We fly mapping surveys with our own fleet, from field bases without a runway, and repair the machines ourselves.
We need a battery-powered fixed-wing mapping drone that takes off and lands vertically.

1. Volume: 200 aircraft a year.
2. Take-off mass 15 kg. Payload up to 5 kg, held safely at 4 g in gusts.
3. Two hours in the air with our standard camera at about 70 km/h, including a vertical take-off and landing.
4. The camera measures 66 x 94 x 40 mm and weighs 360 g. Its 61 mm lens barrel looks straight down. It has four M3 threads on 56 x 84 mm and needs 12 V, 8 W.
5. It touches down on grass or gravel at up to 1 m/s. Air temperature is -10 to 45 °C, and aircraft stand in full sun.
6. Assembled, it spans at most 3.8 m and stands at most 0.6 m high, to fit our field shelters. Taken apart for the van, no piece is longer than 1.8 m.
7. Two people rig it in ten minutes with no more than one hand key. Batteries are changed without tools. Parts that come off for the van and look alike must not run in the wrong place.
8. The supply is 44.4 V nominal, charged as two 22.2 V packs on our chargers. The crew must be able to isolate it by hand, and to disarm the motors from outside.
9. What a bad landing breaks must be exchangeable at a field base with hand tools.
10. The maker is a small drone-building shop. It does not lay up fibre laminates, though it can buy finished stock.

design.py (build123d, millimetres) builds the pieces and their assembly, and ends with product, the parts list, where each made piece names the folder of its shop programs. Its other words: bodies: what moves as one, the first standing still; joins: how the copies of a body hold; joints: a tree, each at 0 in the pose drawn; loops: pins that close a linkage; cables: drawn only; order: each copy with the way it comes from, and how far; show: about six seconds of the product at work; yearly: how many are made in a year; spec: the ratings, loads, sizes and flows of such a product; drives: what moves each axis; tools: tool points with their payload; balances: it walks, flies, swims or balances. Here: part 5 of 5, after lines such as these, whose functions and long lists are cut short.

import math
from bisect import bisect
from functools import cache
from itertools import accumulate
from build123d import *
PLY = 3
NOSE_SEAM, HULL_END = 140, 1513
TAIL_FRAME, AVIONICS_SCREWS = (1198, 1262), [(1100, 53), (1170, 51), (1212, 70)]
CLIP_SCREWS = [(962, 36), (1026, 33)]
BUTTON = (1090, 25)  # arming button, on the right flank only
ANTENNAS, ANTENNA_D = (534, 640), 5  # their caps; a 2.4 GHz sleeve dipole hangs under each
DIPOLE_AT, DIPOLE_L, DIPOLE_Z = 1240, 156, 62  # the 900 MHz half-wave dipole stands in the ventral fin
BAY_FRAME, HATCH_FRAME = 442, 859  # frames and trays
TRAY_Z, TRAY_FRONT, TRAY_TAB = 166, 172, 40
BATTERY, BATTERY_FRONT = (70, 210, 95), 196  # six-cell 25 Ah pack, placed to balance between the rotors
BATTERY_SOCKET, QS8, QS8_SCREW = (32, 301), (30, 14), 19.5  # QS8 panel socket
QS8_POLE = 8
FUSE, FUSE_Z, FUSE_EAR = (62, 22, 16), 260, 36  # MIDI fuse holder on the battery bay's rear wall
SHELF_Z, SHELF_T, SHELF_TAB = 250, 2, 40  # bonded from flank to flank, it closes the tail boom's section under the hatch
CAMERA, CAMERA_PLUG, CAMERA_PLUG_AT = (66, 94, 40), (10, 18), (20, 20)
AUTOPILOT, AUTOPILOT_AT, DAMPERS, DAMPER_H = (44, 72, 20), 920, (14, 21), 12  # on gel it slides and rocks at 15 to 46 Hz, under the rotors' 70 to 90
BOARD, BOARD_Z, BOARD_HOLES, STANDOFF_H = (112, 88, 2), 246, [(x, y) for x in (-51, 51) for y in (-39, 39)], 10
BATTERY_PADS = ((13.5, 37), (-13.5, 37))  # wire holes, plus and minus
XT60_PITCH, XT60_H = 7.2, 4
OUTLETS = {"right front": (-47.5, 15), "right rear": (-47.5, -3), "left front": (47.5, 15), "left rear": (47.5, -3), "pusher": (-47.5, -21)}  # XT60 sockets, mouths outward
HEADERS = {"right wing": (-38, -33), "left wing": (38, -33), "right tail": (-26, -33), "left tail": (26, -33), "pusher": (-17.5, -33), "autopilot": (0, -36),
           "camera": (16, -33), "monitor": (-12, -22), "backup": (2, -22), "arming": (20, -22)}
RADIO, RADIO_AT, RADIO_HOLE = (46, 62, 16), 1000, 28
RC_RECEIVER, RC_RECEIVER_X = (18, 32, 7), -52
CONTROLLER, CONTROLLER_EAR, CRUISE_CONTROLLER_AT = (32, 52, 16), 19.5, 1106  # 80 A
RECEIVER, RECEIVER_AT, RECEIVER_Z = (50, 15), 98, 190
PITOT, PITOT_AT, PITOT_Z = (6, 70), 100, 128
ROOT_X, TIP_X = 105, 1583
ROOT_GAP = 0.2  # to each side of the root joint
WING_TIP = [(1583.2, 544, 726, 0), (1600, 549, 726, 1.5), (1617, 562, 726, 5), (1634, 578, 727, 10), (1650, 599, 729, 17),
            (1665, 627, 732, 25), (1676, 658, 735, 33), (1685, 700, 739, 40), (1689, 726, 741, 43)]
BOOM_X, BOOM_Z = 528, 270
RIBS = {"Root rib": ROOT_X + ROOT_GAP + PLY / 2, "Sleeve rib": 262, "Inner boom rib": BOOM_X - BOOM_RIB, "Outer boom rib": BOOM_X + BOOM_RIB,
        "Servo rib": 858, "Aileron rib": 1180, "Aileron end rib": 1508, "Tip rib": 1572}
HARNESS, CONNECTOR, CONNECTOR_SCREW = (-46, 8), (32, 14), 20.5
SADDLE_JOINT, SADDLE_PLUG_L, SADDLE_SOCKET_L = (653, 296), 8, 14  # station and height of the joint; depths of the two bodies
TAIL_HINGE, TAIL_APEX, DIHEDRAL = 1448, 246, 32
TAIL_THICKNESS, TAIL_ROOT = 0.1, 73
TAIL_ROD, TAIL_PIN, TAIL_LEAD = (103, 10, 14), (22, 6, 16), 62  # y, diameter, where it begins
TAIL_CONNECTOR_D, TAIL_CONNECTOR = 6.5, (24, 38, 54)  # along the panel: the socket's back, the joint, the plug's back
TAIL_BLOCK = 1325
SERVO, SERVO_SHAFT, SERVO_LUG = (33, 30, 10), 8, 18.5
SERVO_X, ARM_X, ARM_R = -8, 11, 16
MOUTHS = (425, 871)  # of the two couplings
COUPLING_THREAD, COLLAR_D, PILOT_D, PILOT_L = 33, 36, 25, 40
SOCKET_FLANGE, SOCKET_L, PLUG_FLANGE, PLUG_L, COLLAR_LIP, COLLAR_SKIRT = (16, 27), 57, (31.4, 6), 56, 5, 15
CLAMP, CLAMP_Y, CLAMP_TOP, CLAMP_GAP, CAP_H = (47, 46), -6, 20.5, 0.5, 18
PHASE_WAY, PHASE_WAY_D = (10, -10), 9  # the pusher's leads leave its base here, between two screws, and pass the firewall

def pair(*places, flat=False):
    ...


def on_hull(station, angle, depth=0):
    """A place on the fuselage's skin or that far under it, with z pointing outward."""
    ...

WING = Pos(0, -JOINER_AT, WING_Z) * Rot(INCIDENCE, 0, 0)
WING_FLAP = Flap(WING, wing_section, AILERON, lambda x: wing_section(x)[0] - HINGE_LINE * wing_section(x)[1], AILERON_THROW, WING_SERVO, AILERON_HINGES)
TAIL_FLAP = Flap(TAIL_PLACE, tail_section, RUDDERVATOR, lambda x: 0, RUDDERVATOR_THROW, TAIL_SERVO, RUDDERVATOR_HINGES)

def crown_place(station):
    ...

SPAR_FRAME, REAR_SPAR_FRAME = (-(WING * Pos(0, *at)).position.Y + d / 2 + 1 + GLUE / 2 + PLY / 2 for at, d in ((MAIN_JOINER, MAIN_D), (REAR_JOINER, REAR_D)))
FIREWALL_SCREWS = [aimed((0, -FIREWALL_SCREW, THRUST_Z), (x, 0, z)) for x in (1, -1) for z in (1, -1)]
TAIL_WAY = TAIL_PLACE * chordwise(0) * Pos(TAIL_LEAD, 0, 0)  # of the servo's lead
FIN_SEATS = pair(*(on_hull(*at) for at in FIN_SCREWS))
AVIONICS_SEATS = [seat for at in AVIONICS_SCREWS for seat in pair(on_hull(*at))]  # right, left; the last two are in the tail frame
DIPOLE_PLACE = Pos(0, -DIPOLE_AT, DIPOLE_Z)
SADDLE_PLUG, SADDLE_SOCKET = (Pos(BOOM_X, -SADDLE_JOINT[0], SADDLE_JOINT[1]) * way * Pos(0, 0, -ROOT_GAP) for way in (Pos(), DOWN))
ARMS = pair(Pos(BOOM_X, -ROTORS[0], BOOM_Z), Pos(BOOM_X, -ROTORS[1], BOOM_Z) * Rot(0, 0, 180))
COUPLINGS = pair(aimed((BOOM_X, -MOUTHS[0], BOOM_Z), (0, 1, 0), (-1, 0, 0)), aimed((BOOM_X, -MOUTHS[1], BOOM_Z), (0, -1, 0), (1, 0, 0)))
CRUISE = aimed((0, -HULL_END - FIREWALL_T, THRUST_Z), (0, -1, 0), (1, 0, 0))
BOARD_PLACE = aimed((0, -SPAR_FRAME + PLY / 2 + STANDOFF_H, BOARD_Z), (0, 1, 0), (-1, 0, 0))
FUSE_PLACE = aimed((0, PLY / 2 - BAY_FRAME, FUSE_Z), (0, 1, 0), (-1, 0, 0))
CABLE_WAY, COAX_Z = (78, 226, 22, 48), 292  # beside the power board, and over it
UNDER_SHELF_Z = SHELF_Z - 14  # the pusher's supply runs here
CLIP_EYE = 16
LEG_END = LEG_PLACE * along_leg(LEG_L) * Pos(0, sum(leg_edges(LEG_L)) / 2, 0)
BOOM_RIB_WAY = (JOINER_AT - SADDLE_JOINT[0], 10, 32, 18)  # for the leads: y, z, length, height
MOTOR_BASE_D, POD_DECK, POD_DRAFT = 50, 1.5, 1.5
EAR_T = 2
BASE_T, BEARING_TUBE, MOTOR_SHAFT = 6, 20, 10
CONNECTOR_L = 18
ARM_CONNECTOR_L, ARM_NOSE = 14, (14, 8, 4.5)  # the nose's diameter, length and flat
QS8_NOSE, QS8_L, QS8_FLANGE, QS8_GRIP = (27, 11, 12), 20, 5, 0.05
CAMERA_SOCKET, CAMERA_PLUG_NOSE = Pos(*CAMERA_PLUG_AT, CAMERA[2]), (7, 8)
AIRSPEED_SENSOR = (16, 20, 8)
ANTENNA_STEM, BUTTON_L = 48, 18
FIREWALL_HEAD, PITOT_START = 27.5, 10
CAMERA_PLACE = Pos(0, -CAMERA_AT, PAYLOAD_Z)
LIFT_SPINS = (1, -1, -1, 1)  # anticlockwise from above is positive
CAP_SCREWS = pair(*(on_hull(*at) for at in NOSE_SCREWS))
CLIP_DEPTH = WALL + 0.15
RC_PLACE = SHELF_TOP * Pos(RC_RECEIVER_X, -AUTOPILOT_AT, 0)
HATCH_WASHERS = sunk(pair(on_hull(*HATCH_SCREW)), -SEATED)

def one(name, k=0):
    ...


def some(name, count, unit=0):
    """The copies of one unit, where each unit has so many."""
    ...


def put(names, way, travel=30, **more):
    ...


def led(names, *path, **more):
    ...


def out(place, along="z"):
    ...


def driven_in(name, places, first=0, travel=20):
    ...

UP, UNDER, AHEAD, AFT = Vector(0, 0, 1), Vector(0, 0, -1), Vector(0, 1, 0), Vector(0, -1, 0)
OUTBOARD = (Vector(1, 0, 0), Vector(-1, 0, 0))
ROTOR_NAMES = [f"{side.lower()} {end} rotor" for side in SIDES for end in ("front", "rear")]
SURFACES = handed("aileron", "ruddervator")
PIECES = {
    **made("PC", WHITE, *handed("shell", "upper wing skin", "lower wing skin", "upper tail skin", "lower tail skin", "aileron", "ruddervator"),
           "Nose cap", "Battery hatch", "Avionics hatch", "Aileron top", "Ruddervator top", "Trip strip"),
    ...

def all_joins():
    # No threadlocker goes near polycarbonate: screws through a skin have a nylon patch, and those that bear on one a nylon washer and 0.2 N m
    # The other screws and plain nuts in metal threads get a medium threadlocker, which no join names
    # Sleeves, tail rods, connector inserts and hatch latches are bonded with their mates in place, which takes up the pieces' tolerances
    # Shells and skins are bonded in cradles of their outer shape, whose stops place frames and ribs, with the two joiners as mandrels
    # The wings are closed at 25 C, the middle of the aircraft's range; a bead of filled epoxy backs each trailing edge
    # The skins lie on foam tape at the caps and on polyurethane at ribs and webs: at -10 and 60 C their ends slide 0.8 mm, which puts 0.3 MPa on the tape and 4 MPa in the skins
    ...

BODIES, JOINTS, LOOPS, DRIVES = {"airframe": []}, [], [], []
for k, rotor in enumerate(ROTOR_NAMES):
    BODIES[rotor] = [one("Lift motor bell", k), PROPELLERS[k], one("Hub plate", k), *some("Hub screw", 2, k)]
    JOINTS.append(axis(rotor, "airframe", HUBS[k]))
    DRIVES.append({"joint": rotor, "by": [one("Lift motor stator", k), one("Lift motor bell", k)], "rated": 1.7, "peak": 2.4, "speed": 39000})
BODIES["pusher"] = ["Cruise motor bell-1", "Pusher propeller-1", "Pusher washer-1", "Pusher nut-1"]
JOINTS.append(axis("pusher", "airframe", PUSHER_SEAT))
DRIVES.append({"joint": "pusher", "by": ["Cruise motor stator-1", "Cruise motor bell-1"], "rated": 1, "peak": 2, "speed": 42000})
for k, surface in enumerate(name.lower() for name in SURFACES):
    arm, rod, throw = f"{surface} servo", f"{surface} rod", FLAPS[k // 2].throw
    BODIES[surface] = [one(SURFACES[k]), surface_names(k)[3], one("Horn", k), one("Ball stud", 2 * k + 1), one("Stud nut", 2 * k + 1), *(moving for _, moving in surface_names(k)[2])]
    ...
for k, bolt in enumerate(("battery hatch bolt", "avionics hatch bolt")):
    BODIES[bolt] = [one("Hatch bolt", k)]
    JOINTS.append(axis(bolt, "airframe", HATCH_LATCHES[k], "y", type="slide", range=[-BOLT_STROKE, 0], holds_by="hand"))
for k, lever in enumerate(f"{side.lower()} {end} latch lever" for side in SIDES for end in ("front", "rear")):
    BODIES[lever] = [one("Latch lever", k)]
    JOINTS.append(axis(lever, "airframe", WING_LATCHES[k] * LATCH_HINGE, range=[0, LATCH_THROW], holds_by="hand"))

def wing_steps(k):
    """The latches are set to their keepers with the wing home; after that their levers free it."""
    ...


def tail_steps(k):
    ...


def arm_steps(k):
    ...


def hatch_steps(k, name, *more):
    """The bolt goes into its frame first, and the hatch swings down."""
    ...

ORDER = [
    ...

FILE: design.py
    {"group": "legs", "steps": [{"put": ["Leg bow-1"]}, *(put(one("Foot", k), out(end, "x") * (1, -1)[k]) for k, end in enumerate(pair(LEG_END))), put("Leg saddle-1", UP)]},
    put("@legs", UNDER), put(some("Leg screw", 4), UNDER), put("Ventral fin-1", UNDER, 170), *driven_in("Fin screw", FIN_SEATS),
    # Under the avionics hatch
    led("RC receiver-1", UP * 10, OUTBOARD[0] * -RC_RECEIVER_X, UP * 100), put([*some("Damper", 4), "Radio-1", "Motor controller-5"], UP, 100), put(some("Unit screw", 4), UP, 100),
    put("Autopilot plate-1", UP, 100), put(some("Damper screw", 4), UP, 100), put("Autopilot-1", UP, 100),
    # The root sockets' leads are fed in from outside, and a hand takes them through the belly and the spar frame
    *(step for k in (0, 1) for step in (put(one("Root socket", k), OUTBOARD[k]), put(some("Connector screw", 2, 2 * k), OUTBOARD[k]))),
    # Board and battery sockets are soldered together on the bench and go in by the belly; a long driver reaches the board's screws from the battery bay
    led("Power board-1", AHEAD * 20, UNDER * 200), put(some("Board screw", 4), AHEAD, 200), led(some("Battery socket", 2), AFT * 25, UNDER * 200), put(some("Socket screw", 4), AHEAD),
    put("Receiver bracket-1", UP), put("Satellite receiver-1", UP), put("Airspeed sensor-1", UNDER),
    {"group": "payload", "steps": [{"put": ["Camera-1"]}, put("Payload plate-1", UNDER, 50), put(some("Camera screw", 4), UNDER), put("Camera plug-1", UP)]},
    put("@payload", UNDER, 120), put(some("Payload screw", 4), UNDER, 60), put("Belly cover-1", UNDER, 60), put(some("Belly screw", 4), UNDER, 60),
    {"group": "cruise motor", "steps": [{"put": ["Cruise motor base-1", "Cruise motor stator-1", "Cruise motor bell-1"]}, put("Firewall-1", AHEAD), put(some("Motor screw", 4, 4), AHEAD, 40)]},
    put("@cruise motor", AFT, 40), *driven_in("Skin washer", FIREWALL_SCREWS, 10), *driven_in("Firewall screw", FIREWALL_SCREWS),
    put(["Main joiner-1", "Rear joiner-1"], OUTBOARD[0], 700), *wing_steps(0), *wing_steps(1), *tail_steps(0), *tail_steps(1), *(step for k in range(4) for step in arm_steps(k)),
    put("Pusher propeller-1", AFT, 50), put("Pusher washer-1", AFT), put("Pusher nut-1", AFT),
    put("Battery-1", UP, 200), put("Battery-2", UP, 200), {"put": some("Battery strap", 2), "in_place": "tied"}, led(some("Battery plug", 2), AHEAD * 15, UP * 60),
    *hatch_steps(0, "Battery hatch", put("@hatch rib", UNDER, 70), *driven_in("Hatch washer", HATCH_WASHERS), *driven_in("Battery hatch screw", HATCH_WASHERS)),
    *hatch_steps(1, "Avionics hatch"), *driven_in("Skin washer", AVIONICS_SEATS, 4), *driven_in("Avionics hatch screw", AVIONICS_SEATS),
    {"group": "nose", "steps": [{"put": ["Nose cap-1"]}, put("Pitot mast-1", UNDER), put("Pitot tube-1", AHEAD)]}, put("@nose", AHEAD, 90),
    *driven_in("Skin washer", CAP_SCREWS), *driven_in("Nose screw", CAP_SCREWS)]

RED_WIRE, BLACK_WIRE, LEAD = "red rubber", "black rubber", "grey plastic"
BEND = 3.25  # diameters
WAVE = (-7, 20)  # trough and crest of the slack in the wings' leads


def cable(d, finish, *corners):
    """Straight from corner to corner, with each corner rounded."""
    points = [Vector(corner) for corner in corners]
    ways = [(b - a).normalized() for a, b in zip(points, points[1:])]
    through = [(points[0], ways[0])]
    for corner, a, b in zip(points[1:], ways, ways[1:]):
        reach = BEND * d * math.tan(math.radians(a.get_angle(b)) / 2)
        through += [(corner - a * reach, a), (corner + b * reach, b)]
    return {"d": d, "finish": finish, "through": [["airframe", list(point), list(way)] for point, way in (*through, (points[-1], ways[-1]))]}


def at(place, *point):
    return (place * Pos(*point)).position


def sided(side, *corners):
    return [(side * x, y, z) for x, y, z in corners]


BEHIND_BOARD, SENSOR_Z = -SPAR_FRAME - 10, RECEIVER_Z - 7
PILOT_Z, PILOT_FRONT = SHELF_Z + SHELF_T + DAMPER_H + PLY + AUTOPILOT[2] / 2, AUTOPILOT[1] / 2 - AUTOPILOT_AT


def from_header(name, reach, lane):
    """From a signal socket of the power board: forward, out to its lane, and back through the spar frame."""
    start, turn = (at(BOARD_PLACE, *HEADERS[name], BOARD[2] + run) for run in (0, reach))
    return start, turn, (lane, turn.Y, turn.Z), (lane, BEHIND_BOARD, turn.Z)


def from_outlet(name, pole, y):
    """From an XT60 socket's plus (1) or minus (-1) pole: outward, and back through the spar frame as far as y."""
    x, height = OUTLETS[name]
    start = at(BOARD_PLACE, x, height + math.copysign(XT60_PITCH / 2, x) * pole, BOARD[2] + XT60_H)
    lane = math.copysign(CABLE_WAY[0] + 6, start.X)
    return start, (lane, start.Y, start.Z), (lane, y, start.Z)


def servo_lead_end(flap):
    return [at(flap.panel * flap.servo, SERVO_X - SERVO[0] / 2 - run, 0, 1 + SERVO[2] / 2) for run in (12, 0)]


def waves(y):
    """A wing's lead in its lane: two waves beyond the sleeve rib give it 60 mm of slack."""
    start, (low, high) = RIBS["Sleeve rib"] + 12, WAVE
    corners = [(start, HARNESS[1] - 2), (start + 22, low), *((start + 44 + (high - low) * k, z) for k in range(4) for z in WAVE[::(-1) ** k]), (start + 148, low)]
    return [at(WING, x, y, z) for x, z in corners]


def wing_cables(side):
    """From the root plug to the saddle socket and the servo, and from the saddle plug to the two couplings."""
    (harness_y, harness_z), outer, (way_y, way_z, *_) = HARNESS, ROOT_X + ROOT_GAP + CONNECTOR_L, BOOM_RIB_WAY
    cables = []
    for way, mouth in zip((1, -1), MOUTHS):
        for d, finish, y, drop in ((4, BLACK_WIRE, 3, -5), (4, RED_WIRE, 8, 1), (2, LEAD, 12.5, 7)):
            lane, socket, plug = harness_y + way * y, at(SADDLE_SOCKET, CONNECTOR[1] / 2, way * y, -9), at(SADDLE_PLUG, 0, way * y, -SADDLE_PLUG_L)
            cables.append(cable(d, finish, *sided(side, at(WING, outer, lane, harness_z - 2), *waves(lane), socket - (50, 0, 0), socket)))
            cables.append(cable(d, finish, *sided(side, plug, (plug.X, plug.Y, BOOM_Z + drop), (plug.X, -mouth - way * SOCKET_L, BOOM_Z + drop))))
    cables.append(cable(2.5, LEAD, *sided(side, *(at(WING, x, y, harness_z + 4) for x, y in ((outer, harness_y), (outer + 30, harness_y), (outer + 90, harness_y + 16))), *waves(harness_y + 16),
                                          at(WING, BOOM_X - 75, harness_y + 16, way_z + 5), *(at(WING, BOOM_X + x, way_y, way_z + 6.5) for x in (-45, 40)),
                                          at(WING, RIBS["Servo rib"] - 14, harness_y - 6, harness_z - 2), *servo_lead_end(WING_FLAP))))
    return cables


def side_cables(side, name):
    """Battery, wing root and tail of one side."""
    socket_x, socket_z = BATTERY_SOCKET
    lead_y, plug_y, inner = 10 - BATTERY_FRONT - BATTERY[1], PLY / 2 + EAR_T + QS8_L - BAY_FRAME, ROOT_X - ROOT_GAP - CONNECTOR_L
    harness_y, harness_z = HARNESS
    cables = [cable(6, finish, *sided(side, (x, lead_y, TRAY_Z + BATTERY[2]), (x, lead_y, socket_z), (x, plug_y, socket_z)))
              for x, finish in ((socket_x - side * QS8_POLE, RED_WIRE), (socket_x + side * QS8_POLE, BLACK_WIRE))]
    for motor, pole, y, finish in (("front", 1, 9, RED_WIRE), ("front", -1, 3, BLACK_WIRE), ("rear", -1, -3, BLACK_WIRE), ("rear", 1, -9, RED_WIRE)):
        end = at(WING, side * inner, harness_y + y, harness_z - 2)
        *run, last = from_outlet(f"{name} {motor}", pole, end.Y)
        cables.append(cable(4, finish, *run, last, (side * 52, end.Y, last[2]), (side * 52, end.Y, end.Z), end))  # the loop lets the socket be drawn out
    *run, (_, _, z) = from_header(f"{name} wing", 12, side * 71)
    end = at(WING, side * inner, harness_y, harness_z + 4)
    cables.append(cable(3, LEAD, *run, *sided(side, (71, end.Y, z), (44, end.Y, z), (44, end.Y, end.Z)), end))
    eyes = [at(on_hull(*clip), 0, y, -CLIP_DEPTH - CLIP_EYE) for clip in CLIP_SCREWS for y in (10, -10)]
    cables.append(cable(2.5, LEAD, *from_header(f"{name} tail", 15.5, side * 74.5), *sided(side, (74.5, -670, 212), (56, -REAR_SPAR_FRAME + 12, 240), (48, -HATCH_FRAME - 15, 276), *sorted(eyes, key=lambda eye: -eye.Y), (25, -TAIL_FRAME[0], 270),
                        (10, 15 - TAIL_BLOCK, 275), (10, TAIL_LEAD + 26 - TAIL_HINGE, 275), *(at(TAIL_WAY, 0, 0, run) for run in (12, TAIL_CONNECTOR[0])))))
    cables.append(cable(2.5, LEAD, *sided(side, *(at(TAIL_WAY, 0, 0, run) for run in (TAIL_CONNECTOR[2], TAIL_ROOT + 6)), *servo_lead_end(TAIL_FLAP))))
    return cables


def arm_cables(arm, coupling):
    start, end = at(arm.inverse() * coupling, 0, 0, ARM_CONNECTOR_L - PILOT_L).Y, CLAMP_Y + CONTROLLER[1] / 2
    runs = [(4, finish, (x, start, 1.5), (x, end + 13.5, 1.5), (x, end + 13.5, -25), (x, end, -25)) for x, finish in ((3.8, RED_WIRE), (-3.8, BLACK_WIRE))]
    runs.append((2, LEAD, (2, start, -4), (11, end + 10, -3), (11, end + 10, -22), (11, end, -22)))
    runs += [(3, BLACK_WIRE, (x, math.sqrt(MOTOR_BASE_D ** 2 / 4 - x ** 2), CLAMP_TOP + 3.5), (x, 35, CLAMP_TOP + 3.5), (x, 35, -27), (x, end, -27)) for x in (-7.5, 0, 7.5)]
    return [cable(d, finish, *(at(arm, *corner) for corner in corners)) for d, finish, *corners in runs]


def fuselage_cables():
    socket_x, socket_z = BATTERY_SOCKET
    socket_y, deck, aft = PLY / 2 - BAY_FRAME - QS8_L, SHELF_Z + SHELF_T, -REAR_SPAR_FRAME
    cruise_in, cruise_out, radio_z = CONTROLLER[1] / 2 - CRUISE_CONTROLLER_AT, -CONTROLLER[1] / 2 - CRUISE_CONTROLLER_AT, deck + RADIO[2]
    link = [(socket_x - QS8_POLE, y, z) for y, z in ((socket_y, socket_z), (socket_y - 21, socket_z), (socket_y - 21, FUSE_Z), (FUSE_PLACE.position.Y, FUSE_Z))]
    cables = [cable(6, RED_WIRE, *link), cable(6, BLACK_WIRE, *sided(-1, *link))]  # the series link, through the fuse
    for pole, pad, finish in zip((1, -1), BATTERY_PADS, (RED_WIRE, BLACK_WIRE)):
        cables.append(cable(6, finish, *sided(-pole, *((socket_x + QS8_POLE, y, socket_z) for y in (socket_y, socket_y - 40))), *(at(BOARD_PLACE, *pad, BOARD[2] + run) for run in (40, 0))))
        x = pole * 5
        cables.append(cable(4, finish, *from_outlet("pusher", pole, -675), (30 + x, aft + 12, UNDER_SHELF_Z), (x, 40 - HATCH_FRAME, UNDER_SHELF_Z), (x, cruise_in + 36, UNDER_SHELF_Z),
                            (x, cruise_in + 12, deck + 7), (x, cruise_in, deck + 7)))
        # The pitot's hoses lie in a loop in the nose cap, which can hang 180 mm away on them
        cables.append(cable(2, "clear", *sided(pole, (1.1, PITOT_START - PITOT_AT, PITOT_Z), (1.1, -PITOT_AT, PITOT_Z), (1.1, -PITOT_AT, 166), (44, 8 - PITOT_AT, 172), (52, -62, 210), (30, -36, 232),
                                               (4, -30, 205), (4, -55, SENSOR_Z), (4, AIRSPEED_SENSOR[1] / 2 - PITOT_AT, SENSOR_Z))))
    outlet = CRUISE * Pos(*PHASE_WAY)
    for x, u, v in ((-4.2, -2, -1), (0, 0, 2.1), (4.2, 2, -1)):
        cables.append(cable(3.5, BLACK_WIRE, (x, cruise_out, deck + 7), (x, cruise_out - 30, deck + 7), (x, -TAIL_FRAME[0], 266), (x, -TAIL_HINGE, 268),
                            at(outlet, u - 3, v + 3, -24), *(at(outlet, u, v, z) for z in (-10, BASE_T))))
    # The pusher's position sensor; its lead runs under the phase leads
    cables.append(cable(2, LEAD, (12, cruise_out, deck + 7), (12, cruise_out - 30, deck + 7), (0, -TAIL_FRAME[0], 260), (0, -TAIL_HINGE, 260),
                        at(outlet, -3, -0.2, -24), *(at(outlet, 0, -3.2, z) for z in (-10, BASE_T))))
    cables.append(cable(2, LEAD, *from_header("pusher", 18.5, 77.5), (77.5, -675, 212), (58, aft + 12, 246), (44, -HATCH_FRAME, deck + 10), (42, cruise_in + 55, deck + 8),
                        (12, cruise_in + 12, deck + 12), (12, cruise_in, deck + 12)))
    for name, d, reach, lane, window, x in (("autopilot", 4, 23, 82, 52, 6), ("monitor", 3.5, 23, -79, -54, -7), ("backup", 3, 19, -73, -46, 0)):
        *run, last = from_header(name, reach, lane)
        cables.append(cable(d, LEAD, *run, (lane, -690, last[2] + 2), (window, aft + 15, 254), (x, PILOT_FRONT + 50, PILOT_Z), (x, PILOT_FRONT, PILOT_Z)))
    # The camera's lead is 215 long, so that it is plugged in with the payload hanging under the belly
    header, plug = at(BOARD_PLACE, *HEADERS["camera"], BOARD[2]), at(CAMERA_PLACE * CAMERA_SOCKET, 0, 0, CAMERA_PLUG[1])
    cables.append(cable(3, LEAD, header, header + (0, 11, 0), (header.X, header.Y + 11, plug.Z + 20), (-45, plug.Y - 20, plug.Z + 20), (-20, plug.Y + 10, plug.Z + 20), plug + (0, 0, 20), plug))
    radio_in, radio_out = (way * (RADIO[1] / 2 - 6) - RADIO_AT for way in (1, -1))
    cables.append(cable(3, LEAD, (18, radio_in, radio_z), (18, radio_in, PILOT_Z + 2), (18, PILOT_FRONT - AUTOPILOT[1], PILOT_Z + 2)))
    cables.append(cable(1.8, LEAD, (-18, radio_out, radio_z), (-18, radio_out, 280), (-18, cruise_out, 276), (-10, -TAIL_FRAME[0], 258), (0, -DIPOLE_AT, 245), at(DIPOLE_PLACE, 0, 0, DIPOLE_L)))
    for x, station in zip((-4, 4), ANTENNAS):
        end = at(RC_PLACE, x, RC_RECEIVER[1] / 2, RC_RECEIVER[2] - 2.5)
        cables.append(cable(1.8, LEAD, *(at(crown_place(station), 0, 0, -ANTENNA_STEM - run) for run in (0, 8)), (x, -station - 25, COAX_Z), (x, aft + 45, COAX_Z), (x - 10, aft + 10, 276),
                            (x - 40, 10 - HATCH_FRAME, 266), (end.X, end.Y + 15, end.Z), end))
    top = at(RC_PLACE, 0, -8, RC_RECEIVER[2])
    cables.append(cable(2, LEAD, top, (top.X, top.Y, PILOT_Z - 3), (-AUTOPILOT[0] / 2, top.Y, PILOT_Z - 3)))
    button = on_hull(*BUTTON)
    cables.append(cable(2.5, LEAD, at(button, 0, 0, -BUTTON_L), at(button, 0, 0, -BUTTON_L - 10), (38, -RADIO_AT, PILOT_Z), (38, -AUTOPILOT_AT, PILOT_Z), (AUTOPILOT[0] / 2, -AUTOPILOT_AT, PILOT_Z)))
    cables.append(cable(2, LEAD, *from_header("arming", 15, -68), (-68, -680, 224), (-36, aft + 10, 244), (34, 20 - HATCH_FRAME, 264), (34, -RADIO_AT - 30, 268),
                        at(button, 0, 3, -BUTTON_L - 14), at(button, 0, 3, -BUTTON_L)))
    past_batteries = [(79, 8 - BATTERY_FRONT, 222), (78, -BAY_FRAME, 230), (76, -SPAR_FRAME + 30, 233), (76, BEHIND_BOARD, 233), (68, -690, 262), (50, aft + 10, 270),
                      (16, PILOT_FRONT + 50, PILOT_Z), (16, PILOT_FRONT, PILOT_Z)]
    cables.append(cable(3, LEAD, (0, -RECEIVER_AT - RECEIVER[0] / 2, RECEIVER_Z + 6), (0, -NOSE_SEAM - 10, RECEIVER_Z + 6), *past_batteries))
    cables.append(cable(2.5, LEAD, *sided(-1, (AIRSPEED_SENSOR[0] / 2, -PITOT_AT, SENSOR_Z), (35, -PITOT_AT, SENSOR_Z), (45, -NOSE_SEAM - 10, RECEIVER_Z + 6), *past_batteries)))
    return cables


SPIN_UP = {rotor: 1080 * spin for rotor, spin in zip(ROTOR_NAMES, LIFT_SPINS)}
CONTROLS = [name.lower() for name in SURFACES]

product = {
    "name": "Electric VTOL fixed-wing mapping drone",
    "yearly": 200,
    "pieces": PIECES, "bodies": BODIES, "joins": all_joins(), "joints": JOINTS, "loops": LOOPS, "drives": DRIVES, "order": ORDER,
    # Rails, all from two 6S packs in series (44.4 V, 50.4 V full) whose anti-spark plugs, under the latched hatch, are the isolator:
    #   44.4 V, 57 A in hover (72 A with 5 kg aboard) and 150 A in a climb, to which the autopilot holds it; the 150 A fuse lies between the packs and bears the rotors' joint peak of 220 A for a minute
    #   8 AWG to the power board and its shunt. From there each of the five 80 A controllers has its own 12 AWG pair, and 60 A contacts at board, wing root, saddle and arm, for a peak of 55 A
    #   Seven converters of 3.5 A, each behind its own 2 A fuse, and a clamp that holds surges under their 65 V:
    #   7.4 V, one rail for each servo, 1.85 A at stall.  12 V, 1 A: camera
    #   5.2 V, 2 A, twice, each by its own lead with doubled contacts: autopilot, which runs on either and feeds radio, RC receiver, satellite receiver, airspeed sensor and arming button
    # Red, black and phase wires are single cores; the grey leads are sheathed, with three cores to a servo and up to eleven to the autopilot, and coaxial to the antennas.
    # Each motor has three phase leads from its own controller, which senses the rotor by back-EMF; there are no brakes.
    # The pusher has a position sensor too: at zero throttle its controller parks the blades level, and without pulses it leaves them free.
    # The autopilot's nine pulse outputs and the camera's trigger go to the power board, and from there by the wing, tail, pusher and camera leads.
    # At the board the camera's lead has a JST XH plug, the arming button's a ZH, the autopilot's pulses a GH and the others a PH: plugs that are alike have the same pin-out.
    # The board's monitor chip reports volts and amperes by the first 5.2 V lead.
    # Latched in, the arming button shorts the five controllers' pulses on the power board, whatever the autopilot does; its second pole tells the autopilot.
    # The leads' own keyed plugs (XT60 and JST at the board, their makers' at servos, controllers and radios) and the fuse's cable lugs are left out
    "cables": [*fuselage_cables(), *side_cables(1, "right"), *side_cables(-1, "left"), *wing_cables(1), *wing_cables(-1),
               *(wire for arm, coupling in zip(ARMS, COUPLINGS) for wire in arm_cables(arm, coupling))],
    # The full payload takes the camera's place. Over 2.5 kg it flies on 16 Ah packs of the same length, 1.9 kg lighter: 19.6 kg with 5 kg aboard, and 1.2 N m on each
    # lift motor in hover. The centre of gravity then moves from station 580 to 595; the neutral point lies at 620
    "tools": [{"on": "Payload plate-1", "at": list(CAMERA_PLACE.position), "payload_kg": 5}],
    "balances": True,
    "show": [{"move": SPIN_UP, "seconds": 1.5, "steady": True},
             {"move": {**{rotor: 2 * angle for rotor, angle in SPIN_UP.items()}, "pusher": -720}, "seconds": 1.5, "steady": True},
             {"move": {"pusher": -1440, **dict(zip(CONTROLS, (20, -20, 25, -25)))}, "seconds": 1},
             {"move": {"pusher": -2160, **dict(zip(CONTROLS, (-20, 20, -25, 25)))}, "seconds": 1.2},
             {"move": {"pusher": -2880, **dict.fromkeys(CONTROLS, 0)}, "seconds": 1}],
    "spec": {"size": [2 * WING_TIP[-1][0], None, 500], "grams": 15000, "volts": 44.4}}
